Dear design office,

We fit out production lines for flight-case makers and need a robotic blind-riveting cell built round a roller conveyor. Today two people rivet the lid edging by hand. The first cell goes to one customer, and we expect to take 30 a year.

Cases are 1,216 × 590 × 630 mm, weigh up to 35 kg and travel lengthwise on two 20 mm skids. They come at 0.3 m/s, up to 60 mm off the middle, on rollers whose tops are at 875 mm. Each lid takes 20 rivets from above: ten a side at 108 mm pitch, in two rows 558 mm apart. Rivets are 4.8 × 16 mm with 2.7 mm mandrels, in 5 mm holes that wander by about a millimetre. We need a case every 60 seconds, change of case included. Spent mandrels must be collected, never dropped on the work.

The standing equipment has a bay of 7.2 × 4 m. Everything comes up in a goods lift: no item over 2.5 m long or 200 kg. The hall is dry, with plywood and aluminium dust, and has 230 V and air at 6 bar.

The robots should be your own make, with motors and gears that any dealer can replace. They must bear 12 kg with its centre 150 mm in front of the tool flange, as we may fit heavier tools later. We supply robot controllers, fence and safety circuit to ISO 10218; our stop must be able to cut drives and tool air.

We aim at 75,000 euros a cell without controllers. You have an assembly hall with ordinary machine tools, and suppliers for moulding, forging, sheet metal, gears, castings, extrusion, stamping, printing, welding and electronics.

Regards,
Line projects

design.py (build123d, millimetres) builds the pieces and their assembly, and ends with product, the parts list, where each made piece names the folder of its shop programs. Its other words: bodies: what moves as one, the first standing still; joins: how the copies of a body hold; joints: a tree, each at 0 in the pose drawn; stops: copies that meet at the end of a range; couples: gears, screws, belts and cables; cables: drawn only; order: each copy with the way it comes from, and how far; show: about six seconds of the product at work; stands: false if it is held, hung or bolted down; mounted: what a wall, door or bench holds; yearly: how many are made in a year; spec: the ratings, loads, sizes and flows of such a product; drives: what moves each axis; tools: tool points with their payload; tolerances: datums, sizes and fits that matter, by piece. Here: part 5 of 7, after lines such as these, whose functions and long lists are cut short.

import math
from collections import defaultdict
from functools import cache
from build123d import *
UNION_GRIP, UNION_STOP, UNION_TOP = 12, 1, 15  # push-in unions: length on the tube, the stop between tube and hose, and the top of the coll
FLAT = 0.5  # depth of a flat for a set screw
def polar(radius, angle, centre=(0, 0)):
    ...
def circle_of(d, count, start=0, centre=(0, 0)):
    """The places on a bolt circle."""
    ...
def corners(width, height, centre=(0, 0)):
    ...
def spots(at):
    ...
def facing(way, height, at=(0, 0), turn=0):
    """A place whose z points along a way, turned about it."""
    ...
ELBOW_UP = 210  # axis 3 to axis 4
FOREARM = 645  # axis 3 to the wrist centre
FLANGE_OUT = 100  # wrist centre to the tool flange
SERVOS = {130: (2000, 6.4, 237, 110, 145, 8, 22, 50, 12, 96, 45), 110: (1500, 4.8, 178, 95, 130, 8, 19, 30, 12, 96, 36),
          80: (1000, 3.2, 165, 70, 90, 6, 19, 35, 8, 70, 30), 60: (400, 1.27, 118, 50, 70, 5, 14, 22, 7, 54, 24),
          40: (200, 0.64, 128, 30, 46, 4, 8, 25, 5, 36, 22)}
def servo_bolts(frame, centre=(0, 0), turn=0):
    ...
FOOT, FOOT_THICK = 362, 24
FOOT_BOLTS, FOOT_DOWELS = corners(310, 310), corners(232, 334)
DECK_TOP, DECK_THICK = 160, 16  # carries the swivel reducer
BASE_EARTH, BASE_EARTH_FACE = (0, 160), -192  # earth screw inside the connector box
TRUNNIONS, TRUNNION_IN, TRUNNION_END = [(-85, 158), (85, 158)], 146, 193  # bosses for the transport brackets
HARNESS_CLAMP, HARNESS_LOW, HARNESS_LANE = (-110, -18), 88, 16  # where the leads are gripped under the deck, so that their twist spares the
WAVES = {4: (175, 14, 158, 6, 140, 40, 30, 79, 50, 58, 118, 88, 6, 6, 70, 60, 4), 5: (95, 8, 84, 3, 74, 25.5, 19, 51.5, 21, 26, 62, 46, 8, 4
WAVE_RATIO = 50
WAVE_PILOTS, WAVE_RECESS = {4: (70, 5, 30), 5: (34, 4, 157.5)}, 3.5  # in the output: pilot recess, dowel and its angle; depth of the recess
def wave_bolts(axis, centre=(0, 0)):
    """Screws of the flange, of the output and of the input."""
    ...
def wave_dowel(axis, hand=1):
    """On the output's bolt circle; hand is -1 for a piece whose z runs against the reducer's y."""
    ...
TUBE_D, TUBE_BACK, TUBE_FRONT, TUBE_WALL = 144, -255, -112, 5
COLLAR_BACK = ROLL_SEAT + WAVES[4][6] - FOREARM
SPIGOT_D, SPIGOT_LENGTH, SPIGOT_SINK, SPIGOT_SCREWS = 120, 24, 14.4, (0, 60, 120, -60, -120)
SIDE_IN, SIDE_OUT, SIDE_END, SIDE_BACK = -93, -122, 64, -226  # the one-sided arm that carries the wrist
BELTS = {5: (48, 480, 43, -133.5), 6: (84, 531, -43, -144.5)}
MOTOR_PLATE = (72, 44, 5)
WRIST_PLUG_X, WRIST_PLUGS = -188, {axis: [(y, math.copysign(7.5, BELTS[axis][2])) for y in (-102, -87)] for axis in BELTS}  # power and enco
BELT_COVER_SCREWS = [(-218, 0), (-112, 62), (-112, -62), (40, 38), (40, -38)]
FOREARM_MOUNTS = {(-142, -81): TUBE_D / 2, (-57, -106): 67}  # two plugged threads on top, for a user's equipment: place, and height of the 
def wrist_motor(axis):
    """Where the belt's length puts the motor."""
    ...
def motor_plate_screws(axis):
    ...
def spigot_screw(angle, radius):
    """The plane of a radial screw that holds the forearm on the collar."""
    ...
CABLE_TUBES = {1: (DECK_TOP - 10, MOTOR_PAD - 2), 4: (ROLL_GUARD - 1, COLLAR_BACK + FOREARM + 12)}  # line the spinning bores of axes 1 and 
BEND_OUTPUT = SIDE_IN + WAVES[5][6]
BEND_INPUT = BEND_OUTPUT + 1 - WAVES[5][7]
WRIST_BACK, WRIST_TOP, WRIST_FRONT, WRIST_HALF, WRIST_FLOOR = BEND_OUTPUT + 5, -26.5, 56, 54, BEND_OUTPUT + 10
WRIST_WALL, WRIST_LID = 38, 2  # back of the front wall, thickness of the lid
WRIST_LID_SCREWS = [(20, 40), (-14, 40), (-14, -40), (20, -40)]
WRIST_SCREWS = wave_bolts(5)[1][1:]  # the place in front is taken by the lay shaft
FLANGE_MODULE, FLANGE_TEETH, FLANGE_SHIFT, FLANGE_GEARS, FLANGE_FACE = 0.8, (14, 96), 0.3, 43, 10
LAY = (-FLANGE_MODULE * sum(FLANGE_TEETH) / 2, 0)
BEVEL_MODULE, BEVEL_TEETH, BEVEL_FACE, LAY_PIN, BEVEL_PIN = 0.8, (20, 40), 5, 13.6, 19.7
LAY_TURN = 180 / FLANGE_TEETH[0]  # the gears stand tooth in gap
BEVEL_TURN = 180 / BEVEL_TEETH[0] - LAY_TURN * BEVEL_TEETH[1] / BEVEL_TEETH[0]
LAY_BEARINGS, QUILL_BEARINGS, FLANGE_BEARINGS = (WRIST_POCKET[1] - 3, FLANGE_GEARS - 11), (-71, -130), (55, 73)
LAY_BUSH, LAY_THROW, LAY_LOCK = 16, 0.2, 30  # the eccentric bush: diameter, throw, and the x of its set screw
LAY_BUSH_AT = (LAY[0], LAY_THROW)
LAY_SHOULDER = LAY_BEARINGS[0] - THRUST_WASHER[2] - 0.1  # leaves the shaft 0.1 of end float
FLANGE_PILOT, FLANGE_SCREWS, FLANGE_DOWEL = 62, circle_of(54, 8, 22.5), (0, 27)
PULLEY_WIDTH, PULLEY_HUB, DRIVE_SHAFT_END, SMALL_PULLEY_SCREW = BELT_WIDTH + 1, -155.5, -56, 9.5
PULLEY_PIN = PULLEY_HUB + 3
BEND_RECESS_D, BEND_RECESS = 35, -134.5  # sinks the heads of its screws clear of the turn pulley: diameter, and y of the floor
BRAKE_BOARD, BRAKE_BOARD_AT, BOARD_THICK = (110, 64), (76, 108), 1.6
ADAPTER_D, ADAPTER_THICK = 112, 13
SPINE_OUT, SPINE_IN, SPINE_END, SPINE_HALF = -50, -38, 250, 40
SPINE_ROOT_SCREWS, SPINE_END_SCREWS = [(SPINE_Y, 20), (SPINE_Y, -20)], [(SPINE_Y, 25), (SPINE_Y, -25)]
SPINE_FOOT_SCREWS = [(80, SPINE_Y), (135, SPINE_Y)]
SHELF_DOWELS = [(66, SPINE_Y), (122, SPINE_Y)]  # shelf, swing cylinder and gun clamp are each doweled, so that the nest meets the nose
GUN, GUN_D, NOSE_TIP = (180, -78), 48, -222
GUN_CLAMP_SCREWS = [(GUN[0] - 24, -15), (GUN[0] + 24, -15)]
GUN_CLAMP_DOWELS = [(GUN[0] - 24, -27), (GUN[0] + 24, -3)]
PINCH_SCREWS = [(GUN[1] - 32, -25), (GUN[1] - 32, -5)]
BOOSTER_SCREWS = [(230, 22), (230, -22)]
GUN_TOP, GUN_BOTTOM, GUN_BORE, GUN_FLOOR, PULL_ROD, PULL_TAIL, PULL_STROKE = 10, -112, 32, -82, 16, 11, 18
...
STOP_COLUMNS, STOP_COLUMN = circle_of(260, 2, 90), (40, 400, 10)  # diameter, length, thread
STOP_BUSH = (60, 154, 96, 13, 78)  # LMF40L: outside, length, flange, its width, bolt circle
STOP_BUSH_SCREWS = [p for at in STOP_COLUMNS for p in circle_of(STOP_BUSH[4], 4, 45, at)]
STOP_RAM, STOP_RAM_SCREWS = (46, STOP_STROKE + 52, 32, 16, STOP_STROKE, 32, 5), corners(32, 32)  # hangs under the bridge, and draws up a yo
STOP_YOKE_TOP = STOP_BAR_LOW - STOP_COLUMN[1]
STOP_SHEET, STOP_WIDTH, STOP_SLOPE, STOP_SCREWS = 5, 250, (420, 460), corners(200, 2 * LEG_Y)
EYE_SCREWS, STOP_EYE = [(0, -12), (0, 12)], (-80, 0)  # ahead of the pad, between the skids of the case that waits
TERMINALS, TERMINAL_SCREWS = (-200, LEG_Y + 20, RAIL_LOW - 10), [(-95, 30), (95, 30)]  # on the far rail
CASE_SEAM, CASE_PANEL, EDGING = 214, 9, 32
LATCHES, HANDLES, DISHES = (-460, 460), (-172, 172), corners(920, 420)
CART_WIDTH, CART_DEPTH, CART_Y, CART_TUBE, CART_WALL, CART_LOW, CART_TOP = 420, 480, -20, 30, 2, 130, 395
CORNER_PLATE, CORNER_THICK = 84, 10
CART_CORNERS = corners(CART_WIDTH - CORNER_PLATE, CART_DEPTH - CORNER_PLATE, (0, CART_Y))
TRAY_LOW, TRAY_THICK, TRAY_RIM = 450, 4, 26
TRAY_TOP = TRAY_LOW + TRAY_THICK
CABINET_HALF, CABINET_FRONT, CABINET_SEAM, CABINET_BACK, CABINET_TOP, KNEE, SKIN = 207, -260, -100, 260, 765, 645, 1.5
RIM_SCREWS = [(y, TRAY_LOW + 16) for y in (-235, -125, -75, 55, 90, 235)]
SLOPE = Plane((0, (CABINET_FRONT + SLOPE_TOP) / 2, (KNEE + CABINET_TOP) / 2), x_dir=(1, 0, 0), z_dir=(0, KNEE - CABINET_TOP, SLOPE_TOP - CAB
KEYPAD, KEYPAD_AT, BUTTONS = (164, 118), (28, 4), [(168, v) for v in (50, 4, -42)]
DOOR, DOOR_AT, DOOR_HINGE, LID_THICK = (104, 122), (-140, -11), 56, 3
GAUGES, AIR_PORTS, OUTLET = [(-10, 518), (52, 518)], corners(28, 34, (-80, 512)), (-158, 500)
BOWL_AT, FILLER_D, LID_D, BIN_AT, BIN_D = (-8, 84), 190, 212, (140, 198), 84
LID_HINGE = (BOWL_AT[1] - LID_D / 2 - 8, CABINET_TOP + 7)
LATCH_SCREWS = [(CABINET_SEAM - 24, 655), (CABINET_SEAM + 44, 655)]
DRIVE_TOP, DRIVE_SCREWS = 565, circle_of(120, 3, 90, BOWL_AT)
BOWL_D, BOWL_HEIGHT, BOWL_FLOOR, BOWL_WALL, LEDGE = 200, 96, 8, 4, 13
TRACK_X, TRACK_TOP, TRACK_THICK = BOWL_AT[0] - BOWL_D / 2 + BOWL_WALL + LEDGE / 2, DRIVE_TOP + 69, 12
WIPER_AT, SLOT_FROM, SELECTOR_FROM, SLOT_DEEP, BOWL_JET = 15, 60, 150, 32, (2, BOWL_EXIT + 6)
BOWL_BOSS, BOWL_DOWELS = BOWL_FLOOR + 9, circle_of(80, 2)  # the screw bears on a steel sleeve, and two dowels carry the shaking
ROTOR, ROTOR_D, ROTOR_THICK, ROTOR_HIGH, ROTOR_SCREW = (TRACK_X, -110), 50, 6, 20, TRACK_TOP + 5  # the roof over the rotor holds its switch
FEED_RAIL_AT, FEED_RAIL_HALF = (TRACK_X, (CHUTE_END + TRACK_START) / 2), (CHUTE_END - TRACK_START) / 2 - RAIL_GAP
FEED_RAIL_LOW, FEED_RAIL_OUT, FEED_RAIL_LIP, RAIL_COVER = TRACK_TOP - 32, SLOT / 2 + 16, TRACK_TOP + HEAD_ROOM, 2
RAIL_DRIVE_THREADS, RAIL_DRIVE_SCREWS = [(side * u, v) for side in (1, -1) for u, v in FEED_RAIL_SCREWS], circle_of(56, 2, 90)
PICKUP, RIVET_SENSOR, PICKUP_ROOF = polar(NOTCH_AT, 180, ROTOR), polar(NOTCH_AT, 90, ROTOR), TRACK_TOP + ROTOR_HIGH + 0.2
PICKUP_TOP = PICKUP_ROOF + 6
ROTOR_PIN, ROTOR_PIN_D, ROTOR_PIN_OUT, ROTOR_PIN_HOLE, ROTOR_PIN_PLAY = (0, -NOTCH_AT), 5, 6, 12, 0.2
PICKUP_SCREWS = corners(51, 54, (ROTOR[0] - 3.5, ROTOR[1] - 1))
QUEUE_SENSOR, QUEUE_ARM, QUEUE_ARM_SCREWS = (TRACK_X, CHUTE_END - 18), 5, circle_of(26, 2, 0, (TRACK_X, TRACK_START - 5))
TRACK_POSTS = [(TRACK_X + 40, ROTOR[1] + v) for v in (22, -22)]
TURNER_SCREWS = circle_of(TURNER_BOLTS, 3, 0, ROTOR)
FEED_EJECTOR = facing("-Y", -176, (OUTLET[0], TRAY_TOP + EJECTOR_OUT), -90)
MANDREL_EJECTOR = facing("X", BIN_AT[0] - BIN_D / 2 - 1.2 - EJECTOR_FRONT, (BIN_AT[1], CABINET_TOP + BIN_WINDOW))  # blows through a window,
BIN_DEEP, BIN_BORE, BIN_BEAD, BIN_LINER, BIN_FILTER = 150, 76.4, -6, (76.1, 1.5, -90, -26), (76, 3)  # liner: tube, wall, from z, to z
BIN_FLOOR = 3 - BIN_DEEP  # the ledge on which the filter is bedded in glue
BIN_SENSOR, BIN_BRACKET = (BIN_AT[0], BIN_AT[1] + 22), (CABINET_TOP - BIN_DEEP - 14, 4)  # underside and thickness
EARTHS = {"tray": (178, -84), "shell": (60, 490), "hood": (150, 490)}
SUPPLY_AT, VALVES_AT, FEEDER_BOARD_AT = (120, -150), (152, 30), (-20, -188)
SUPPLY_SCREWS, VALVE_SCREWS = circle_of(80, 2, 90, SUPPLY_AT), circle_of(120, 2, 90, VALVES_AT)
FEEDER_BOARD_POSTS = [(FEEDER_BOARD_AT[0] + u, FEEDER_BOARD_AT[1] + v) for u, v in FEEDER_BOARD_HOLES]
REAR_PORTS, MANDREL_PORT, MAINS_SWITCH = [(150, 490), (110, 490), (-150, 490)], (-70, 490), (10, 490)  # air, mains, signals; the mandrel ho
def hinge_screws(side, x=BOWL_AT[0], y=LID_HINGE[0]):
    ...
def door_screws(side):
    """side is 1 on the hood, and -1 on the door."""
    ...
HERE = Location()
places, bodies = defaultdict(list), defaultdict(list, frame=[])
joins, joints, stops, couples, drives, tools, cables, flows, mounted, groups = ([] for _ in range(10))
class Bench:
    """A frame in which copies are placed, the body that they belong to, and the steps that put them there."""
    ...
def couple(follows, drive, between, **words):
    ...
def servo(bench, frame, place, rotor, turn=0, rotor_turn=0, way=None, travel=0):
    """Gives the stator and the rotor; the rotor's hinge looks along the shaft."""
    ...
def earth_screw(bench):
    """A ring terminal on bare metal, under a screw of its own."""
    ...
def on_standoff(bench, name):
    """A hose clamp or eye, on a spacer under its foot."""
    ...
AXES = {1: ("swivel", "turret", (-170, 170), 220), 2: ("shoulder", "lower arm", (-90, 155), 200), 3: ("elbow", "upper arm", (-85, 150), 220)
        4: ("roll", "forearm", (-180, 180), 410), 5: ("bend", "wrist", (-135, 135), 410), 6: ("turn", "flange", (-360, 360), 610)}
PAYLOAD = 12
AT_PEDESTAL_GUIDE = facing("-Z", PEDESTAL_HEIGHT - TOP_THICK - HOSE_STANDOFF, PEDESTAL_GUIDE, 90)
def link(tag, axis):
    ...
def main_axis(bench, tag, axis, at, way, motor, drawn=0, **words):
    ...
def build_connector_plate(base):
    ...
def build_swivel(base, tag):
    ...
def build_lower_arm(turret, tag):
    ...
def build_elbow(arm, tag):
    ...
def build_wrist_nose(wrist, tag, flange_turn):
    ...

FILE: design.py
def build_wrist(forearm, tag, flange_turn):
    """Gives the gears of axis 6: bevel pinion, bevel wheel, lay shaft and flange wheel."""
    wrist = forearm.at(body=link(tag, 5))
    drive, lay = wrist.spindle(f"{tag} drive shaft", (0, QUILL_BEARINGS[0], 0), "-Y"), wrist.spindle(f"{tag} lay shaft", (LAY_BEARINGS[0], *LAY), "X")
    quill = wrist.aside()
    quill.fit("Quill")
    # Each bearing is pressed on to the shaft by its inner ring, and slides into the quill
    spinning, rings = quill.aside(body=drive), {"inner ring": drive, "outer ring": wrist.body}
    shaft = spinning.fit("Flange drive shaft")
    joins.append([spinning.unit("Small bearing", rings, facing("Y", QUILL_BEARINGS[0]), "Y", 20)[0], shaft, "press"])
    pinion = spinning.fit("Bevel pinion", facing("-Y", LAY[0], turn=BEVEL_TURN), "Y", 15, press=shaft)
    spinning.fit("Dowel 2x12", facing("X", -6, (LAY[0] - BEVEL_PIN, 0)), "X", 14, press=shaft)
    quill.take(spinning, "drive shaft", "Y", 95)
    joins.append([quill.unit("Small bearing", rings, facing("Y", QUILL_BEARINGS[1]), "-Y", 35)[0], shaft, "press"])
    wrist.take(quill, "quill", "Y", 90)
    case = wrist.aside()
    housing = case.fit("Wrist body")
    eccentric = case.aside()
    bush = eccentric.fit("Lay bush", Pos(0, *LAY_BUSH_AT))
    for x, way in zip(LAY_BEARINGS, ("-X", "X")):
        eccentric.fit("Needle bearing", facing("X", x, LAY), way, 12, press=bush)
    case.take(eccentric, "lay bush")
    case.steps[-1]["path"] = [[24 * v for v in case.way("-X")], [40 * v for v in case.way("Y")]]
    case.screws(6, 8, "Z", LAY_THROW + LAY_BUSH / 2 + 8, (LAY_LOCK, LAY[0]), "Set screw", deep=40)
    case.fit("Inner seal", facing("X", WRIST_WALL), "X", 20, press=housing)
    wrist.take(case, "wrist body", "Y", 25)
    wrist.screws(4, 16, "Y", WRIST_FLOOR, WRIST_SCREWS)
    spinning = wrist.at(Pos(0, *LAY) * Rot(LAY_TURN, 0, 0), lay)
    wrist.put([spinning.copy("Thrust washer", facing("X", LAY_SHOULDER))], "Y", 100)
    spinning.fit("Thrust washer", facing("-X", FLANGE_GEARS), "X", 20)
    wheel = spinning.copy("Bevel wheel", facing("X", 0))
    wrist.put([wheel], "Y", 100)
    shaft = spinning.fit("Lay shaft", HERE, "X", 55)
    spinning.fit("Dowel 3x16", facing("Y", -8, (LAY_PIN, 0)), "Y", 30, press=shaft)
    wrist.fit("Wrist lid", HERE, "Y", 10)
    wrist.screws(3, 8, "Y", WRIST_TOP + WRIST_LID, WRIST_LID_SCREWS)
    return pinion, wheel, shaft, build_wrist_nose(wrist, tag, flange_turn)


def build_belt_drive(forearm, tag, axis, follows):
    (x, z), rotor = wrist_motor(axis), f"{tag} motor {axis}"
    drive = forearm.aside(facing("-Y", SIDE_OUT, (x, z)))
    drive.fit("Motor plate")
    motor = servo(drive, 40, HERE, rotor, way="-Z", travel=30)
    drive.screws(4, 10, "-Z", -SERVOS[40][8], servo_bolts(40))
    inward = axis == 6  # the outer belt's pulley has its hub toward the motor
    hub = drive.at(Pos(0, 0, SIDE_OUT - BELTS[axis][3]) * Rot(180 * inward, 0, 0), rotor)
    small = hub.fit("Bend motor pulley" if axis == 5 else "Small pulley", HERE, "-Z" if inward else "Z", 25)
    hub.screws(4, 4, "X", SERVOS[40][6] / 2 - FLAT + 4, (0, SMALL_PULLEY_SCREW), "Set screw")
    forearm.take(drive, "wrist motor", "-Y", 140)
    forearm.screws(4, 12, "-Y", SIDE_OUT - MOTOR_PLATE[2], motor_plate_screws(axis))
    spinning, name = forearm.at(body=follows), AXES[axis][0].capitalize()
    if axis == 5:
        large = spinning.fit("Bend pulley", HERE, "-Y", 35)
        spinning.screws(3, 14, "-Y", BEND_RECESS, wave_bolts(5)[2])
    else:
        shaft = f"Flange drive shaft-{len(places['Flange drive shaft'])}"
        large = spinning.fit("Turn pulley", HERE, "-Y", 35, press=shaft)
        spinning.fit("Dowel 2x14", facing("X", -7, (PULLEY_PIN, 0)), "X", 16, press=shaft)
    for at in WRIST_PLUGS[axis]:
        forearm.wind("Line plug", facing("X", WRIST_PLUG_X, at))
    couple(rotor, follows, [small, large], belt=forearm.wind(f"{name} belt"))
    return motor


def build_forearm(elbow, tag, flange_turn):
    collar = elbow.at(Pos(FOREARM, 0, ELBOW_UP), link(tag, 4))
    collar.fit("Diamond pin 5", facing("-X", COLLAR_BACK, wave_dowel(4), -WAVE_PILOTS[4][2]), "X", 10, press=f"Roll reducer output-{len(places['Roll reducer output'])}")
    hub = collar.fit("Collar", HERE, "X", 10)
    collar.screws(6, 20, "X", COLLAR_BACK + 12, wave_bolts(4)[1])
    collar.fit("Roll cable tube", facing("X", CABLE_TUBES[4][0] - FOREARM), "X", 300, glue=hub)
    forearm = collar.aside()
    forearm.fit("Forearm")
    for at, mouth in FOREARM_MOUNTS.items():
        forearm.screws(5, 6, "Z", mouth, at, "Set screw")
    middle = forearm.spindle(f"{tag} input 5", (0, BEND_INPUT, 0), "-Y")
    hollow, output, _ = forearm.unit("Bend reducer", {"input": middle, "output": link(tag, 5), "housing": None}, facing("Y", SIDE_IN), "Y", 40)
    forearm.screws(3, 16, "Y", SIDE_IN + WAVES[5][1], wave_bolts(5)[0])
    forearm.at(body=link(tag, 5)).fit("Diamond pin 4 long", facing("-Y", BEND_OUTPUT, wave_dowel(5, -1), -WAVE_PILOTS[5][2]), "Y", 10, press=output)
    pinion, bevel, lay, wheel = build_wrist(forearm, tag, flange_turn)
    bend = main_axis(forearm, tag, 5, (0, SIDE_IN, 0), "Y", build_belt_drive(forearm, tag, 5, middle))
    turn = main_axis(forearm.at(body=link(tag, 5)), tag, 6, (FLANGE_OUT, 0, 0), "X", build_belt_drive(forearm, tag, 6, f"{tag} drive shaft"), flange_turn, **{"with": bend})
    couple(middle, bend, [hollow, output], ratio=WAVE_RATIO, unit=True)
    couple(f"{tag} lay shaft", turn, [lay, wheel], ratio=-FLANGE_TEETH[1] / FLANGE_TEETH[0])
    couple(f"{tag} drive shaft", f"{tag} lay shaft", [pinion, bevel], ratio=-BEVEL_TEETH[1] / BEVEL_TEETH[0])
    forearm.fit("Belt cover", HERE, "-Y", 40)
    forearm.screws(4, 20, "-Y", SIDE_OUT - 12, BELT_COVER_SCREWS)
    collar.take(forearm, "forearm", "X", 30)
    for angle in SPIGOT_SCREWS:
        collar.at(spigot_screw(angle, TUBE_D / 2).location).screws(6, 20, "Z", (2.24 * 6 - SPIGOT_SINK) / 2, kind="Countersunk screw")
    return collar


# ---------------------------------------------------------------- rivet tool

def build_gun(tool, tag):
    gun, pull = tool.aside(Pos(*GUN)), f"{tag} pull"
    barrel = gun.fit("Gun body")
    moving = gun.aside(body=pull)
    piston = moving.fit("Pull piston")
    for name in ("tail", "piston", "rod"):
        moving.wind(f"O-ring {GUN_SEALS[name][0]}", Pos(0, 0, GUN_SEALS[name][1]), "opened")
    for name in OIL_SEALS:
        for z in (O_RING_GROOVE / 2, -O_RING_GROOVE / 2 - BACK_UP):
            moving.wind(f"Back-up ring {GUN_SEALS[name][0]}", Pos(0, 0, GUN_SEALS[name][1] + z), "opened")
    gun.take(moving, "piston", "Z", 140)
    cap = gun.aside()
    lid = cap.fit("Gun cap")
    cap.wind(f"O-ring {GUN_MOUTH}", Pos(0, 0, GUN_SEALS["cap"][1]), "opened")
    gun.take(cap, "gun cap", "Z", 60)
    gun.screws(4, 16, "Z", GUN_TOP + 8, GUN_SCREWS)
    jaws = gun.aside(body=pull)
    kit = jaws.put([*(jaws.copy(f"Jaw {part}") for part in ("case", "pusher", "spring")), *(jaws.copy("Jaw", Rot(0, 0, turn)) for turn in (0, 180))])
    jaws.fit("Mandrel guide", HERE, "Z", 70, glue=kit[1])
    gun.take(jaws, "jaws", "-Z", 130)
    gun.fit("Nose casing", HERE, "-Z", 100)
    gun.screws(4, 16, "-Z", GUN_BOTTOM - 8, GUN_SCREWS)
    gun.fit("Nosepiece", HERE, "-Z", 10)
    for name, (side, z) in PORTS.items():
        way = "X" if side > 0 else "-X"
        gun.fit("Bleed screw" if name == "bleed" else "Fitting M5", facing(way, side * PORT_FACE, (0, z)), way, 10)
    tool.take(gun, "gun", "-Z", 80)
    tool.screws(5, 25, "X", GUN[0] + 12, PINCH_SCREWS)
    joins.append([barrel, f"Gun clamp-{len(places['Gun clamp'])}", "clamp"])
    venturi = tool.fit("Gun venturi", Pos(*GUN), "Z", 20, glue=lid)
    tube = tool.fit("Mandrel tube", Pos(*GUN, MANDREL_TUBE_ENDS[0]), "Z", 20, press=venturi)
    tool.fit("Mandrel union", Pos(*GUN, MANDREL_TUBE_ENDS[1]), "Z", 15, press=tube)
    tool.fit("Mandrel sensor", HERE, "-Y", 10)
    tool.screws(4, 12, "Y", SPINE_OUT, RING_SCREWS["Mandrel sensor"])
    flows.append({"of": "air", "bar": 1, "in": tool.spot(*GUN, NOSE_TIP + 2), "out": tool.spot(*GUN, MANDREL_TUBE_ENDS[1] - 2), "bore": 2.7})
    tool.joint(pull, pull, (*GUN, PISTON_TOP), "Z", "slide", range=[0, PULL_STROKE])
    drives.append({"joint": pull, "by": [barrel, piston], "rated": 11760, "peak": 11760, "speed": 30})

def build_presenter(tool, tag):
    shelf, stroke, body = tool.aside(), f"{tag} present", f"{tag} swing"
    plate = shelf.fit("Presenter shelf")
    shelf.fit("Dowel 4x16", Pos(*SWING_DOWELS[0], SHELF_LOW - 7), "-Z", 12, press=plate)
    shelf.fit("Diamond pin 4", Pos(*SWING_DOWELS[1], SHELF_LOW) * Rot(0, 0, 45), "-Z", 12, press=plate)
    shelf.fit("Dowel 4x16", [Pos(*at, SHELF_LOW + 1) for at in SHELF_DOWELS], "Z", 12, press=plate)
    parked, face = Pos(*PIVOT) * Rot(0, 0, PARKED), PIVOT[1] - 18
    barrel, piston, shaft, *_ = shelf.put([shelf.copy("Swing cylinder barrel"), shelf.copy("Swing cylinder piston", body=stroke), shelf.copy("Swing cylinder rod", parked, body),
                                           *(shelf.copy("Swing cylinder switch", facing("-Y", face, at)) for at in SWING_SWITCHES)], "-Z", 10)
    shelf.screws(5, 20, "Z", -SPINE_HALF, SWING_SCREWS)
    shelf.fit("Load plate", HERE, "-Z", 35)
    shelf.screws(4, 16, "-Z", LOAD_PLATE_LOW, LOAD_PLATE_SCREWS)
    tube = shelf.fit("Feed tube", Pos(*NEST), "-Z", 30, glue=plate)
    shelf.fit("Feed union", Pos(*NEST, FEED_TUBE_TOP), "Z", 15, press=tube)
    shelf.fit("Feed mouth", Pos(*NEST), "-Z", 30, glue=tube)
    tool.take(shelf, "presenter", "-Z", 45)
    flows.append({"of": "air", "bar": 3, "in": tool.spot(*NEST, -SPINE_HALF - 2), "out": tool.spot(*NEST, FEED_TUBE_END - 15), "bore": 10})
    tool.screws(5, 20, "-Z", SHELF_LOW, SPINE_FOOT_SCREWS)
    arm = tool.aside(parked, body)
    lever = arm.fit("Presenter arm")
    arm.fit("Nest", Pos(PRESENTER_REACH, 0), "Z", 20, press=lever)
    arm.fit("Stop nut", [Pos(*at, SWING_ARM) for at in circle_of(2 * LOAD_STOP, 2)], "Z", 10)
    arm.screws(6, 50, "Z", LOAD_STOP_TOP - 6, circle_of(2 * LOAD_STOP, 2))
    tool.take(arm, "presenter arm", "-Z", 15)
    tool.at(parked, body).screws(5, 16, "-Z", SWING_ARM - 12)
    tool.joint(stroke, stroke, (*PIVOT, SWING_LOW), "Z", "slide", range=[-PRESENTER_STROKE, 0])
    tool.at(body=stroke).joint(body, body, (*PIVOT, SWING_PISTON), "Z", range=[0, 90], after={stroke: -PRESENTER_STROKE})
    drives.append({"joint": stroke, "by": [barrel, piston], "rated": 190, "peak": 220, "speed": 150})
    drives.append({"joint": body, "by": [piston, shaft], "rated": 0.5, "peak": 0.6, "speed": 450})


def build_tool(tool, tag):
    frame = tool.aside()
    spine = frame.fit("Tool spine")
    frame.fit("Dowel 4x16", [facing("-Y", SPINE_OUT + 9, at) for at in GUN_CLAMP_DOWELS], "-Y", 12, press=spine)
    adapter = frame.fit("Tool adapter", HERE, "-X", 10)
    frame.screws(6, 20, "-X", 2.5, SPINE_ROOT_SCREWS)
    tool.take(frame, "tool frame", "X", 20)
    tool.screws(4, 20, "X", ADAPTER_THICK, FLANGE_SCREWS)
    build_presenter(tool, tag)
    tool.fit("Gun clamp", HERE, "-Y", 10)
    tool.screws(6, 16, "Y", SPINE_IN - 6.5, GUN_CLAMP_SCREWS)
    tool.fit("Booster", HERE, "X", 20)
    tool.screws(6, 20, "-Y", SPINE_OUT, BOOSTER_SCREWS)
    tool.fit("Rivet sensor", HERE, "Y", 10)
    tool.screws(4, 20, "-Y", SPINE_OUT, RING_SCREWS["Rivet sensor"])
    tool.fit("Valve block", HERE, "Z", 10)
    tool.screws(4, 25, "Z", VALVE_BLOCK[5], VALVE_BLOCK_SCREWS)
    stay = tool.fit("Hose stay", HERE, "-Y", 10)
    tool.fit("Stay grommet", Pos(*NEST, STAY_TOP), "Z", 10, snap=stay)
    tool.screws(5, 12, "-Y", SPINE_OUT - STAY_THICK, STAY_SCREWS)
    build_gun(tool, tag)
    eyes = tool.aside()
    eyes.fit("Camera frame")
    eyes.fit("Camera", HERE, "X", 10)
    eyes.fit("Ranger", HERE, "X", 10)
    eyes.screws(4, 16, "-X", SPINE_END, CAMERA_SCREWS + RANGER_SCREWS)
    eyes.fit("Lens", HERE, "-Z", 10)
    tool.take(eyes, "camera", "X", 40)
    tool.screws(5, 20, "X", SPINE_END + FRAME_THICK, SPINE_END_SCREWS)
    tools.append({"on": adapter, "at": tool.spot(0, 0, 0), "payload_kg": PAYLOAD})


def build_pedestal(floor):
    quarters, under = [floor.at(Rot(0, 0, turn)) for turn in (0, 90, 180, 270)], PEDESTAL_HEIGHT - TOP_THICK
    posts = []
    for corner in quarters:
        sole = corner.fit("Sole plate", Pos(SOLE_OUT - SOLE / 2, SOLE_OUT - SOLE / 2), "Z", 30)
        mounted.append(sole)
        posts.append(corner.fit("Post", Pos(POST_AT, POST_AT, SOLE_THICK), "Z", 30, weld=sole))
        for turn in (0, 90):
            corner.fit("Gusset", Pos(POST_AT, POST_AT, SOLE_THICK) * Rot(90, turn, 0) * Pos(POST / 2, 0, -GUSSET_THICK / 2), "Z", 30, weld=[sole, posts[-1]])
    for z in (LOW_TIE, under - TIE / 2):
        for k, side in enumerate(quarters):
            side.fit("Pedestal tie", facing("X", POST / 2 - POST_AT, (POST_AT, z)), "Y", 80, weld=[posts[k], posts[(k + 1) % 4]])
    top = floor.fit("Pedestal top", Pos(0, 0, under), "Z", 30, weld=posts)
    floor.fit("Dowel 8x40", [Pos(*at, PEDESTAL_HEIGHT - 20) for at in FOOT_DOWELS[::2]], "Z", 25, press=top)
    on_standoff(floor.at(AT_PEDESTAL_GUIDE), "Hose guide")
    floor.fit("Dump valve", Pos(*DUMP_AT, PEDESTAL_HEIGHT), "Z", 10)
    floor.screws(6, 16, "Z", PEDESTAL_HEIGHT + DUMP_FOOT, DUMP_SCREWS)


def build_station(floor, tag, flange_turn):
    """Pedestal, arm and tool; gives a bench on each link but the wrist, in that link's frame."""
    build_pedestal(floor)
    base = floor.aside(Pos(0, 0, PEDESTAL_HEIGHT))
    base.fit("Base")
    base.fit("Harness clamp", Pos(*HARNESS_CLAMP, DECK_TOP - DECK_THICK), "-Z", 150)
    for side, way in SIDES.items():
        base.fit("Thread cap", [facing(way, side * TRUNNION_END, at) for at in TRUNNIONS], way, 15)
    turret = build_swivel(base, tag)
    earth_screw(base.at(facing("-X", BASE_EARTH_FACE, BASE_EARTH)))
    build_connector_plate(base)
    floor.take(base, "base", "Z", 30)
    base, turret = (Bench(bench.frame, bench.body, floor.steps) for bench in (base, turret))
    base.screws(16, 45, "Z", FOOT_THICK, FOOT_BOLTS)
    arm = build_lower_arm(turret, tag)
    elbow = build_elbow(arm, tag)
    forearm = build_forearm(elbow, tag, flange_turn)
    tool = forearm.at(Rot(flange_turn, 0, 0) * Pos(FLANGE_OUT, 0, 0), link(tag, 6))
    build_tool(tool, tag)
    return base, turret, arm, elbow, forearm, tool


# ---------------------------------------------------------------- conveyor, lift and stop

class Bar:
    """A length of profile, which takes its slot nuts from one end before it is fitted."""

    def __init__(self, bench, name, place, length, way=None, travel=0):
        self.group, self.length = bench.aside(place), length
        self.copy = self.group.fit(name)
        bench.take(self.group, name.lower(), way, travel)

    def screw(self, bench, length, way, head, at, grip=STRAP):
        """M8 screws through a grip, and their nuts in the slot."""
        bench.screws(8, length, way, head, at)
        if len(self.group.steps) == 1:
            self.group.put([], "Z", self.length + 20)
        for spot in spots(at):
            lip = bench.at(facing(way, head, spot) * Pos(0, 0, -grip - SLOT_LIP))
            nut = Bench(Plane(lip.spot(0, 0, 0), x_dir=self.group.way("Z"), z_dir=lip.way("Z")).location, self.group.body)
            self.group.steps[1]["put"].append(nut.copy("Slot nut"))


def bracket(bench, place, floor, wall):
    """A corner bracket between two bars; where floor is None, that leg is screwed to a plate."""
    corner = bench.at(place)
    corner.fit("Corner bracket", HERE, (1, 0, 1), 20)
    wall.screw(corner, 16, "X", STRAP, (0, BRACKET_HOLE))
    if floor:
        floor.screw(corner, 16, "Z", STRAP, (BRACKET_HOLE, 0))
    else:
        corner.screws(8, 16, "Z", STRAP, (BRACKET_HOLE, 0))


SIDES = {-1: "-Y", 1: "Y"}


def stretch_at(x):
    return next(which for which, (start, end) in RAILS.items() if x < end)


def build_stands(line):
    legs = {}
    for x in LEGS:
        for side in SIDES:
            legs[x, side] = Bar(line, "Leg", Pos(x, side * LEG_Y, LEG_LOW), RAIL_LOW - LEG_LOW, "Z", 30)
            foot = line.aside(Pos(x, side * LEG_Y))
            mounted.append(foot.fit("Levelling foot"))
            foot.fit("Lock nut", facing("-Z", LEG_LOW), "Z", 45)
            line.take(foot, "foot", "-Z", 40)
        for z in CROSS_HEIGHTS:
            member = Bar(line, "Cross member", facing("Y", -RAIL_IN, (x, z)), 2 * RAIL_IN, "X", 60)
            for side in SIDES:
                bracket(line, Pos(x, side * RAIL_IN, z + 20) * Rot(0, 0, -90 * side), member, legs[x, side])
    return legs


def build_rails(line, legs):
    rails = {}
    for side, way in SIDES.items():
        for which, (start, end) in RAILS.items():
            rails[which, side] = Bar(line, f"Rail {which}", facing("X", start, (side * LEG_Y, ROLLER_Z), 90 - 90 * side), end - start, "Z", 30)
        outside = side * (LEG_Y + 20)
        for x in LEGS:
            line.fit("Leg plate", facing("-Y", outside + STRAP * (side > 0), (x, 0)), way, 10)
            holes = [(x + u, z) for u, z in LEG_PLATE_HOLES]
            rails[stretch_at(x), side].screw(line, 16, way, outside + side * STRAP, holes[:2])
            legs[x, side].screw(line, 16, way, outside + side * STRAP, holes[2:])
        for x in (-RAIL_JOINT, RAIL_JOINT):
            line.fit("Strap", facing("-Z", RAIL_LOW, (x, side * LEG_Y)), "-Z", 10)
            for u, y in circle_of(STRAP_PITCH, 2, 0, (x, side * LEG_Y)):
                rails[stretch_at(u), side].screw(line, 16, "-Z", RAIL_LOW - STRAP, (u, y))
        for which, way, x in (("left", "-X", -LINE_HALF), ("right", "X", LINE_HALF)):
            line.fit("Rail cap", facing(way, x, (side * LEG_Y, ROLLER_Z)), way, 15, press=rails[which, side].copy)
    return rails


def build_rollers(line, rails):
    heads = []
    for k, x in enumerate(ROLLERS):
        here, body = line.at(Pos(x, 0, ROLLER_Z)), f"roller {k + 1}"
        here.spindle(body, (0, 0, 0), "Y")
        if k in ZONES:
            core, shell = here.unit("Motor roller", {"core": None, "shell": body}, HERE, "Z", 80)
            drives.append({"joint": body, "by": [core, shell], "rated": 2.2, "peak": 5.6, "speed": 690})
            heads.append(shell)
        else:
            roller = here.aside()
            tube = roller.at(body=body).fit("Roller tube")
            for name, way in (("Plain cartridge", "-Y"), ("Belt cartridge", "Y")):
                housing, _ = roller.unit(name, {"housing": body, "ring": None}, HERE, way, 25)
                joins.append([housing, tube, "press"])
            heads.append(housing)
            roller.fit("Axle", HERE, "Y", 2 * RAIL_IN + 5)
            here.take(roller, "roller", "Z", 80)
    for motor, zone in ZONES.items():
        for k in zone[:-1]:
            belt = line.wind("Roller belt" if k < len(ROLLERS) - 2 else "End belt", Pos(ROLLERS[k], GROOVES[k % 2], ROLLER_Z))
            follower, driver = (k, k + 1) if k < motor else (k + 1, k)
            couple(f"roller {follower + 1}", f"roller {driver + 1}", [heads[follower], heads[driver]], belt=belt)
    for side, way in SIDES.items():
        line.screws(8, 45, way, side * (LEG_Y + 20 - RAIL_CHANNEL), [(x, ROLLER_Z) for x in ROLLERS])
    for which in GUARDS:
        line.fit(f"Guard {which}", HERE, "Z", 50)
        rails[which, 1].screw(line, 12, "Z", RAIL_HIGH + GUARD_THICK, [(x, LEG_Y) for x in guard_screws(which)], GUARD_THICK)


def build_eye(bench, sheet):
    bench.fit("Photo eye", HERE, "Z", 10)
    bench.screws(4, 12, "-Z", -sheet, EYE_SCREWS)


def build_lift_frame(line, legs):
    ties = {}
    for side, way in SIDES.items():
        inward = SIDES[-side]
        ties[side] = Bar(line, "Tie", facing("X", -TIE_HALF, (side * (RAIL_IN - 20), TIE_Z)), 2 * TIE_HALF, inward, 20)
        for x in LEGS[2:4]:
            legs[x, side].screw(line, 50, inward, side * (RAIL_IN - 40), [(x, TIE_Z + v) for v in (20, -20)], 40)
    tower = line.aside()
    tower.fit("Centre beam", facing("X", SILLS[0] + 20, (LIFT[1], SILL_LOW + 20), 90))
    tower.fit("Column", [Pos(x, LIFT[1], COLUMN_LOW) * Rot(0, 0, turn) for x, turn in zip(COLUMNS, (0, 180))], "Z", 10)
    tower.screws(8, 60, "-Z", SILL_LOW, COLUMN_CORES)
    sills = [Bar(tower, "Sill", facing("Y", -RAIL_IN, (x, SILL_LOW + 40), 180), 2 * RAIL_IN, way, 10) for x, way in zip(SILLS, ("-X", "X"))]
    for x, way, out in zip(SILLS, ("-X", "X"), (-20, 20)):
        tower.screws(8, 60, way, x + out, [(LIFT[1] + v, SILL_LOW + 20) for v in (20, -20)])
    tower.fit("Lift deck", HERE, "Z", 10)
    tower.screws(8, 30, "Z", DECK_LOW + LIFT_PLATE - 9, COLUMN_CORES, deep=10)
    braces, slope = [], polar(1, BRACE_ANGLE)
    for x, sill, way, out in zip(SILLS, sills, ("-X", "X"), (-20, 20)):
        braces.append(Bar(tower, "Brace", Plane((x, *BRACE_FOOT), x_dir=(0, slope[1], -slope[0]), z_dir=(0, *slope)).location, BRACE_LENGTH + 30, way, 50))
        low = polar(-20 / slope[1], BRACE_ANGLE, BRACE_FOOT)
        tower.fit("Strap", facing("X", x + out - STRAP * (out < 0), polar(STRAP_PITCH / 2, BRACE_ANGLE, low), BRACE_ANGLE), way, 10)
        sill.screw(tower, 16, way, x + out * (1 + STRAP / 20), low)
        braces[-1].screw(tower, 16, way, x + out * (1 + STRAP / 20), polar(STRAP_PITCH, BRACE_ANGLE, low))
    beam = Bar(tower, "Front beam", facing("X", FRONT_BEAM[0], (FRONT_BEAM_Y, BRACE_HEAD[1] + 20)), FRONT_BEAM[1] - FRONT_BEAM[0], "Z", 20)
    for x, brace, out in zip(SILLS, braces, (-20, 20)):
        bracket(tower, Pos(x + out, FRONT_BEAM_Y, BRACE_HEAD[1]) * Rot(180, 0, 180 * (out < 0)), beam, brace)
    for x in COLUMNS:
        bracket(tower, Pos(x, FRONT_BEAM_Y + 20, DECK_LOW + LIFT_PLATE) * Rot(0, 0, 90), None, beam)
    on_beam = tower.at(Pos(*LIFT_EYE, BRACE_HEAD[1] + 40))
    watcher = on_beam.aside()
    watcher.fit("Eye plate")
    build_eye(watcher.at(Pos(0, 0, STRAP)), STRAP)
    on_beam.take(watcher, "lift eye", "Z", 10)
    beam.screw(on_beam, 16, "Z", STRAP, EYE_PLATE_SCREWS)
    tower.fit("Hanger", [Pos(*at, RAM_LOW) for at in HANGERS], "-Z", 10)
    tower.fit("Ram foot", HERE, "-Z", 10)
    tower.screws(8, 50, "-Z", RAM_LOW - RAM_FOOT, HANGERS)
    ram = tower.unit("Lift cylinder", {"barrel": None, "rod": "lift"}, Pos(*RAM_AT, RAM_LOW), "Z", 40)
    tower.screws(10, 25, "-Z", RAM_LOW - RAM_FOOT, RAM_BOLTS, deep=20)
    tower.fit("Ball bush", [Pos(*at, DECK_LOW) for at in GUIDES], "-Z", 20)
    tower.screws(5, 20, "-Z", DECK_LOW - 8, [p for at in GUIDES for p in circle_of(BUSH_BOLTS, 2, 0, at)])
    line.take(tower, "lift frame", "Z", 1000)
    for side in SIDES:
        ties[side].screw(line, 90, "Z", SILL_LOW + 80, [(x, side * (RAIL_IN - 20)) for x in SILLS], 80)
    line.joint("lift", "lift", (*RAM_AT, RAM_LOW + RAM_LENGTH), "Z", "slide", range=[-LIFT_STROKE, 0], after={"case": SET_DOWN})
    drives.append({"joint": "lift", "by": ram, "rated": 2700, "peak": 3000, "speed": 150})


# The tabs that move: their cylinder, their place on the case, and the stroke that is left there
CLAMPING = {"near tab": ("Side pusher", facing("-Y", -CASE[1] / 2, (LIFT[0], PLATEN_MIDDLE)), 0),
            "end tab": ("End pusher", facing("-X", CASE_X - CASE[0] / 2, (LIFT[1], PLATEN_MIDDLE), 180), PUSHER_SPARE),
            **{f"far tab {k}": ("Side pusher", facing("Y", CASE[1] / 2, (CASE_X + side * FAR_TABS, PLATEN_MIDDLE), 180), PUSHER_SPARE) for k, side in enumerate(SIDES, 1)}}


def build_pusher(lift, body, name, place, spare):
    face, barrel, moving = lift.at(place), lift.at(place * Pos(0, 0, -PUSHER_NOSE - spare)), lift.at(place, body)
    unit = face.put([barrel.copy(f"{name} barrel"), moving.copy(f"{name} slide")], "-Y", 10)
    barrel.screws(5, 50, "-Y", PUSHER_AXIS - PUSHER[1] / 2 + 5, [(u, -back) for u, back in pusher_screws(name)], deep=7)
    moving.fit("Tab", HERE, "Z", 10)
    moving.screws(6, 20, "Z", TAB_THICK, PUSHER_PLATE_SCREWS)
    face.joint(body, body, (0, PUSHER_AXIS, -PUSHER_NOSE), "Z", "slide", range=[-spare, PUSHER_STROKES[name] - spare], after={"case": SET_DOWN})
    force = 76 if body.startswith("far") else 227  # at 2 and 6 bar
    drives.append({"joint": body, "by": unit, "rated": round(0.9 * force), "peak": force, "speed": 200})


def build_lift_table(lift):
    yoke = lift.aside()
    plate = yoke.fit("Yoke")
    yoke.fit("Dowel 8x20", [Pos(x, y + KEY_PIN, YOKE_LOW + YOKE_THICK - 10) for x, y in SUPPORTS[:2]], "Z", 22, press=plate)
    yoke.fit("Guide rod", [Pos(*at, YOKE_LOW) for at in GUIDES], "-Z", 10)
    yoke.screws(8, 35, "Z", YOKE_LOW + YOKE_THICK, GUIDES)
    yoke.fit("Support", [Pos(*at, YOKE_LOW + YOKE_THICK) for at in SUPPORTS], "Z", 10)
    yoke.screws(8, 35, "-Z", YOKE_LOW, SUPPORTS)
    lift.take(yoke, "yoke", "Z", 600)
    top = PLATEN_LOW + LIFT_PLATE
    platen = lift.fit("Platen", HERE, "Z", 10)
    lift.screws(12, 30, "Z", top - 7, RAM_AT)
    lift.fit("Pad", [Pos(LIFT[0] - 32, side * SKID_Y, top) for side in SIDES], "Z", 10, glue=platen)
    for (x, y), over in zip(SUPPORTS, (1, 0)):
        saddle = lift.fit("Saddle", Pos(x, y, 2 * PLATEN_MIDDLE * over) * Rot(0, 180 * over, 0), "Z", 10)
        lift.fit("Dowel 8x20", facing("-Z", top, (x, y + KEY_PIN)), "Z", 22, press=saddle)
        lift.fit("Pad", [Pos(x, side * SKID_Y, top) for side in SIDES], "Z", 10, glue=saddle)
    lift.screws(8, 30, "Z", top - 3, SUPPORTS)
    fixed = lift.at(facing("X", CASE_X + CASE[0] / 2, (LIFT[1], PLATEN_MIDDLE)))
    fixed.fit("Tab spacer", [Pos(*at, -TAB_SPACER) for at in TAB_HOLES], "Z", 10)
    fixed.fit("Tab", HERE, "Z", 10)
    fixed.screws(6, 30, "Z", TAB_THICK, TAB_HOLES)
    for body, pusher in CLAMPING.items():
        build_pusher(lift, body, *pusher)


def build_stop(line, rails):
    stop, low = line.aside(Pos(STOP_X, 0)), STOP_FLOOR - STOP_SHEET
    stop.fit("Stop bridge")
    stop.fit("Stop bush", [Pos(*at, STOP_FLOOR) for at in STOP_COLUMNS], "Z", STOP_BUSH[1])
    stop.screws(8, 30, "-Z", low, STOP_BUSH_SCREWS, deep=STOP_BUSH[1])
    stop.fit("Bush nut", [Pos(*at, STOP_FLOOR + STOP_BUSH[3]) for at in STOP_BUSH_SCREWS], "Z", 15)
    ram = stop.unit("Stop cylinder", {"barrel": None, "rod": "stop"}, facing("-Z", low), "-Z", 10)
    stop.screws(5, 14, "Z", STOP_FLOOR, STOP_RAM_SCREWS)
    build_eye(stop.at(Pos(*STOP_EYE, STOP_FLOOR)), STOP_SHEET)
    head = stop.aside(body="stop")
    bar = head.fit("Stop bar")
    plate = head.fit("Stop plate", HERE, "Z", 10, weld=bar)
    head.fit("Stop rib", [Pos(0, y) for y in STOP_RIBS], (1, 0, 1), 20, weld=[bar, plate])
    head.fit("Stop pad", HERE, "-X", 10, glue=plate)
    head.fit("Stop column", [Pos(*at, STOP_YOKE_TOP) for at in STOP_COLUMNS], "-Z", 10)
    head.screws(10, 30, "Z", STOP_BAR_LOW + STOP_BAR_THICK, STOP_COLUMNS)
    stop.take(head, "stop bar", "Z", 220)
    moving, under = stop.at(body="stop"), STOP_YOKE_TOP - STOP_BAR_THICK
    moving.fit("Stop yoke", HERE, "-Z", 10)
    moving.screws(10, 30, "-Z", under, STOP_COLUMNS)
    moving.screws(8, 25, "-Z", under)
    line.take(stop, "stop", "-Z", 250)
    for side in SIDES:
        rails["left", side].screw(line, 16, "-Z", RAIL_LOW - STOP_SHEET, [(STOP_X + u, y) for u, y in STOP_SCREWS if y * side > 0], STOP_SHEET)
    line.joint("stop", "stop", (STOP_X, 0, low - STOP_RAM[1]), "Z", "slide", range=[-STOP_STROKE, 0])
    drives.append({"joint": "stop", "by": ram, "rated": 320, "peak": 360, "speed": 320})


def build_case(lift):
    length, width, height = CASE
    case = lift.at(Pos(CASE_X, 0, CASE_LOW + height / 2), "case")
    flips = [Rot(180 * low, 0, 0) * Rot(0, 0, turn) for low in (0, 1) for turn in (0, 90, 180, 270)]
    tips = [Pos(*(math.copysign(size / 2, v) for size, v in zip(CASE, (flip * Pos(1, 1, 1)).position))) * flip for flip in flips]
    parts = [case.copy("Case panels"), case.copy("Case edging"), *(case.copy("Case corner", tip) for tip in tips)]
    for side in (Rot(0, 0, 0), Rot(0, 0, 180)):
        parts.append(case.copy("Case skid", side * Pos(0, SKID_Y)))
        parts += [case.copy("Case latch", side * facing("-Y", -width / 2, (x, CASE_SEAM - 28))) for x in LATCHES]
        parts += [case.copy("Case handle", side * facing("X", length / 2 - 2, (y, -20))) for y in HANDLES]
    parts += [case.copy("Case dish", Pos(*at, height / 2 - 2)) for at in DISHES]
    parts += [case.copy("Case brace", Pos(*at, CASE_SEAM) * Rot(0, 0, 90 * k)) for k, at in enumerate(corners(length, width))]
    case.put(parts, "Z", 30)
    lift.joint("case", "case", (CASE_X, 0, CASE_LOW), "Z", "slide", range=[0, SET_DOWN], loose=True)


def build_line(line):
    legs = build_stands(line)
    build_lift_frame(line, legs)
    build_lift_table(line.at(body="lift"))
    rails = build_rails(line, legs)
    build_rollers(line, rails)
    build_stop(line, rails)
    line.at(Pos(TERMINALS)).fit("Terminal box", HERE, "Y", 10)
    rails["middle", 1].screw(line.at(Pos(TERMINALS)), 16, "Y", STRAP, TERMINAL_SCREWS)
    build_case(line.at(body="lift"))


# ---------------------------------------------------------------- feeder

def build_cart(floor):
    cart, half = floor.aside(), CART_TUBE / 2
    feet = corners(CART_WIDTH - CART_TUBE, CART_DEPTH - CART_TUBE, (0, CART_Y))
    posts = cart.fit("Cart post", [Pos(*at, CART_LOW) for at in feet])
    for z in (CART_LOW + half, CART_TOP - half):
        for k, (here, after) in enumerate(zip(feet, feet[1:] + feet[:1])):
            name, place = ("Cart side", facing("Y", feet[2][1] + half, (here[0], z))) if k % 2 else ("Cart end", facing("X", feet[2][0] + half, (here[1], z)))
            cart.fit(name, place, "Z", 300, weld=[posts[k], posts[(k + 1) % 4]])
    for post, at in zip(posts, CART_CORNERS):
        cart.fit("Corner plate", Pos(*at, CART_LOW - CORNER_THICK), "-Z", 10, weld=post)
        cart.fit("Corner plate", Pos(*at, CART_TOP), "Z", 10, weld=post)
    mounted.extend(cart.fit("Castor", [Pos(*at) * Rot(0, 0, 90 * (1 if at[0] > 0 else -1)) for at in CART_CORNERS], "-Z", 20))
    cart.fit("Rubber mount", [Pos(*at) for at in CART_CORNERS], "Z", 15)
    floor.take(cart, "cart", "Z", 30)


def build_escapement(tray, tag):
    track, body = tray.aside(), f"{tag} escapement"
    bed = track.fit("Track")
    turner = track.unit("Turner", {"body": None, "shaft": body}, Pos(*ROTOR), "-Z", 30)
    track.screws(3, 8, "Z", TRACK_TOP - ROTOR_THICK - 3.4, TURNER_SCREWS)
    rotor = track.at(Pos(*ROTOR), body)
    pinned = rotor.aside()
    disc = pinned.fit("Escapement rotor")
    pin = pinned.fit("Dowel 5x16", Pos(*ROTOR_PIN, TRACK_TOP - ROTOR_THICK - ROTOR_PIN_OUT), "-Z", 12, press=disc)
    rotor.take(pinned, "rotor", "Z", 25)
    rotor.screws(4, 4, "X", 2 - FLAT + 4, (0, ROTOR_SCREW), "Set screw", deep=22)
    plate = track.fit("Pick-up plate", HERE, "Z", 25)
    track.screws(3, 35, "Z", PICKUP_TOP, PICKUP_SCREWS)
    track.fit("Queue arm", HERE, "Z", 10)
    track.screws(4, 12, "Z", PICKUP_TOP + QUEUE_ARM, QUEUE_ARM_SCREWS)
    track.fit("Proximity switch", [Pos(*at, PICKUP_ROOF + 26) for at in (RIVET_SENSOR, QUEUE_SENSOR)], "Z", 20)
    track.fit("Feed union", Pos(*PICKUP, PICKUP_TOP + UNION_GRIP + 1), "Z", 15, press=plate)
    tray.fit("Track post", [Pos(*at) for at in TRACK_POSTS], "Z", 10)
    tray.screws(6, 12, "-Z", TRAY_LOW, TRACK_POSTS)
    tray.take(track, "track", "Z", 60)
    tray.screws(6, 20, "Z", TRACK_TOP, TRACK_POSTS)
    tray.joint(body, body, (*ROTOR, TRACK_TOP), "Z", range=[0, 90])
    stops.extend({"joint": body, "at": angle, "between": [pin, bed]} for angle in joints[-1]["range"])
    drives.append({"joint": body, "by": turner, "rated": 0.12, "peak": 0.15, "speed": 600})

def build_feed_rail(tray):
    rail = tray.at(Pos(*FEED_RAIL_AT))
    rail.fit("Rail drive", HERE, "Z", 10)
    rail.screws(6, 12, "-Z", TRAY_LOW, RAIL_DRIVE_SCREWS)
    rail.fit("Feed rail", [Rot(0, 0, turn) for turn in (0, 180)], "Z", 10)
    rail.fit("Rail cover", [Pos(0, 0, FEED_RAIL_LIP + RAIL_COVER / 2) * Rot(0, turn, 0) for turn in (0, 180)], "Z", 10)
    rail.screws(4, 45, "Z", FEED_RAIL_LIP + RAIL_COVER, RAIL_DRIVE_THREADS)


def build_ejector(bench, name, sheet):
    plate = bench.fit("Ejector bracket", HERE, "-X", 10, weld=sheet)
    return bench.fit(name, HERE, "Z", 30, snap=plate)


def build_earth_stud(bench, sheet):
    bench.fit("Earth stud", HERE, "-Z", 12, press=sheet)
    bench.fit("Earth ring", Pos(0, 0, SKIN), "Z", 12)
    bench.fit("Earth nut", Pos(0, 0, SKIN + 1), "Z", 12)


def build_cabinet(feeder, tag):
    shell, lid_body = feeder.aside(), f"{tag} lid"
    skin = shell.fit("Cabinet shell")
    panel = shell.fit("Rear panel", HERE, "Y", 10, weld=skin)
    shell.fit("Clinch nut M3", [facing("-Z", CABINET_TOP - SKIN, at) for at in hinge_screws(-1)], "-Z", 5, press=skin)
    shell.fit("Clinch nut M3", facing("-X", CABINET_HALF - SKIN, LATCH_SCREWS[1]), "-X", 5, press=skin)
    build_earth_stud(shell.at(facing("-Y", CABINET_BACK, EARTHS["shell"])), panel)
    nozzle = shell.at(MANDREL_EJECTOR)
    nozzle.fit("Bin seal", Pos(0, 0, 22), "Z", 12, glue=build_ejector(nozzle, "Mandrel ejector", panel))
    shell.fit("Bin bracket", HERE, "-Y", 10, weld=panel)
    shell.fit("Proximity switch", facing("-Z", CABINET_TOP - BIN_DEEP - 24, BIN_SENSOR), "-Z", 20)
    for name, at in zip(("Rear air coupling", "Mains inlet", "Signal socket"), REAR_PORTS):
        shell.fit(name, facing("Y", CABINET_BACK, at), "Y", 20, snap=panel)
    shell.fit("Grommet", facing("Y", CABINET_BACK, MANDREL_PORT), "Y", 10, snap=panel)
    shell.fit("Mains switch", facing("Y", CABINET_BACK, MAINS_SWITCH), "Y", 20, snap=panel)
    lid = shell.aside(body=lid_body)
    lid.fit("Feeder lid")
    middle = (BOWL_AT[0], BOWL_AT[1] + 6)
    lid.fit("Knob", Pos(*middle, CABINET_TOP + LID_THICK), "Z", 10)
    lid.screws(4, 10, "-Z", CABINET_TOP, middle)
    lid.unit("Hinge", {"fixed leaf": feeder.body, "lid leaf": None}, HERE, "Z", 10)
    lid.screws(3, 5, "Z", CABINET_TOP + LID_THICK + 2, hinge_screws(1))
    shell.take(lid, "lid", "Z", 15)
    shell.screws(3, 5, "Z", CABINET_TOP + 2, hinge_screws(-1))
    feeder.take(shell, "shell", "Z", 230)
    feeder.joint(lid_body, lid_body, (BOWL_AT[0], *LID_HINGE), "X", range=[0, 110], holds_by="hand")
    collector = feeder.aside(Pos(*BIN_AT, CABINET_TOP))
    cup = collector.fit("Mandrel bin", rests=skin)
    collector.fit("Bin filter", Pos(0, 0, BIN_FLOOR + 0.2), "Z", BIN_DEEP + 5, glue=cup)
    collector.fit("Bin liner", HERE, "Z", 100, glue=cup)
    collector.fit("Bin plug", HERE, "Z", 30, snap=cup)
    feeder.take(collector, "bin", "Z", 160)
    hood = feeder.aside()
    front = hood.fit("Hood")
    dials = hood.fit("Gauge plate", HERE, "Y", 10, weld=front)
    cheeks = [hood.fit("Cheek", Pos(x, 0), way, 10, weld=front) for x, way in ((CABINET_HALF - SKIN, "X"), (-CABINET_HALF, "-X"))]
    hood.fit("Clinch nut M3", facing("-X", CABINET_HALF - SKIN, LATCH_SCREWS[0]), "-X", 5, press=cheeks[0])
    build_earth_stud(hood.at(facing("Y", CABINET_FRONT, EARTHS["hood"])), front)
    slope = hood.at(SLOPE)
    slope.fit("Clinch nut M3", [facing("-Z", -SKIN, at) for at in door_screws(1)], "-Z", 5, press=front)
    keypad, display = slope.unit("Keypad", {"case": None, "display": None}, Pos(*KEYPAD_AT), "Z", 40)
    joins.extend([[keypad, front, "snap"], [display, keypad, "glue"]])
    for name, at in zip(("Start button", "Reset button", "Stop button"), BUTTONS):
        slope.fit(name, Pos(*at), "Z", 40, snap=front)
    door = slope.aside(body=f"{tag} door")
    door.fit("Feeder door")
    door.unit("Hinge", {"fixed leaf": feeder.body, "lid leaf": None}, Pos(DOOR_AT[0], DOOR_HINGE) * Rot(0, 0, 180) * Pos(-BOWL_AT[0], -LID_HINGE[0], -CABINET_TOP), "Z", 10)
    door.screws(3, 5, "Z", LID_THICK + 2, door_screws(-1))
    slope.take(door, "door", "Z", 15)
    slope.screws(3, 5, "Z", 2, door_screws(1))
    slope.joint(door.body, door.body, (DOOR_AT[0], DOOR_HINGE, LID_HINGE[1] - CABINET_TOP), "-X", range=[0, 110], holds_by="hand")
    hood.fit("Gauge", [facing("-Y", CABINET_FRONT + SKIN, at) for at in GAUGES], "-Y", 40, snap=dials)
    hood.fit("Air port", [facing("-Y", CABINET_FRONT + SKIN, at) for at in AIR_PORTS], "-Y", 20, snap=dials)
    feeder.take(hood, "hood", "-Y", 200)
    for way, x in (("X", CABINET_HALF), ("-X", -CABINET_HALF)):
        feeder.screws(4, 6, way, x, RIM_SCREWS)
    feeder.fit("Latch", Pos(CABINET_HALF, 0), "X", 10)
    feeder.screws(3, 5, "X", CABINET_HALF + 2, LATCH_SCREWS)


def build_feeder(floor, tag):
    build_cart(floor)
    tray = floor.aside()
    sheet = tray.fit("Tray")
    build_ejector(tray.at(FEED_EJECTOR), "Feed ejector", sheet)
    earth_screw(tray.at(Pos(*EARTHS["tray"], TRAY_TOP)))
    drive = tray.fit("Bowl drive", HERE, "Z", 10)
    tray.screws(8, 16, "-Z", TRAY_LOW, DRIVE_SCREWS)
    top = tray.at(Pos(*BOWL_AT, DRIVE_TOP))
    top.fit("Dowel 8x20", [Pos(*at, -14) for at in BOWL_DOWELS], "Z", 16, press=drive)
    bowl = top.fit("Bowl", HERE, "Z", 10)
    top.fit("Bowl sleeve", HERE, "Z", 20, glue=bowl)
    top.fit("Air jet", facing("-X", -BOWL_D / 2, BOWL_JET), "-X", 10, glue=bowl)
    top.fit("Bowl washer", Pos(0, 0, BOWL_BOSS), "Z", 10)
    top.screws(8, 30, "Z", BOWL_BOSS + 2)
    build_feed_rail(tray)
    build_escapement(tray, tag)
    tray.put([tray.copy(name, Pos(*SUPPLY_AT, TRAY_TOP)) for name in ("Power supply", "Terminal cover")], "Z", 10)
    tray.fit("Valve island", Pos(*VALVES_AT, TRAY_TOP), "Z", 10)
    tray.screws(4, 10, "-Z", TRAY_LOW, SUPPLY_SCREWS + VALVE_SCREWS)
    tray.fit("Spacer 20", [Pos(*at, TRAY_TOP) for at in FEEDER_BOARD_POSTS], "Z", 10)
    tray.screws(3, 8, "-Z", TRAY_LOW, FEEDER_BOARD_POSTS)
    tray.fit("Feeder board", Pos(*FEEDER_BOARD_AT, TRAY_TOP + 20), "Z", 10)
    tray.screws(3, 6, "Z", TRAY_TOP + 20 + BOARD_THICK, FEEDER_BOARD_POSTS)
    floor.take(tray, "tray", "Z", 20)
    floor.screws(8, 16, "Z", TRAY_TOP, CART_CORNERS)
    build_cabinet(floor, tag)
    return floor


# ---------------------------------------------------------------- cables and hoses

POWER, SIGNAL, AIR, EARTH = "orange rubber", "green rubber", "blue plastic", "yellow rubber"


def cable(d, finish, *stretches):
    cables.append({"d": d, "finish": finish, "through": sum(stretches, [])})


def beside(points, angle, radius):
    """The way of one cable in a round bundle."""
    shifted, across, before = [], Vector(0, 0, 1), Vector(points[0][2])
    for body, where, way in points:
        across -= (before + Vector(way)) * across.dot(Vector(way)) / (1 + before.dot(Vector(way)))
        before = Vector(way)
        u, v = polar(radius, angle)
        shifted.append([body, [round(c, 2) for c in Vector(where) + across * u + Vector(way).cross(across) * v], way])
    return shifted
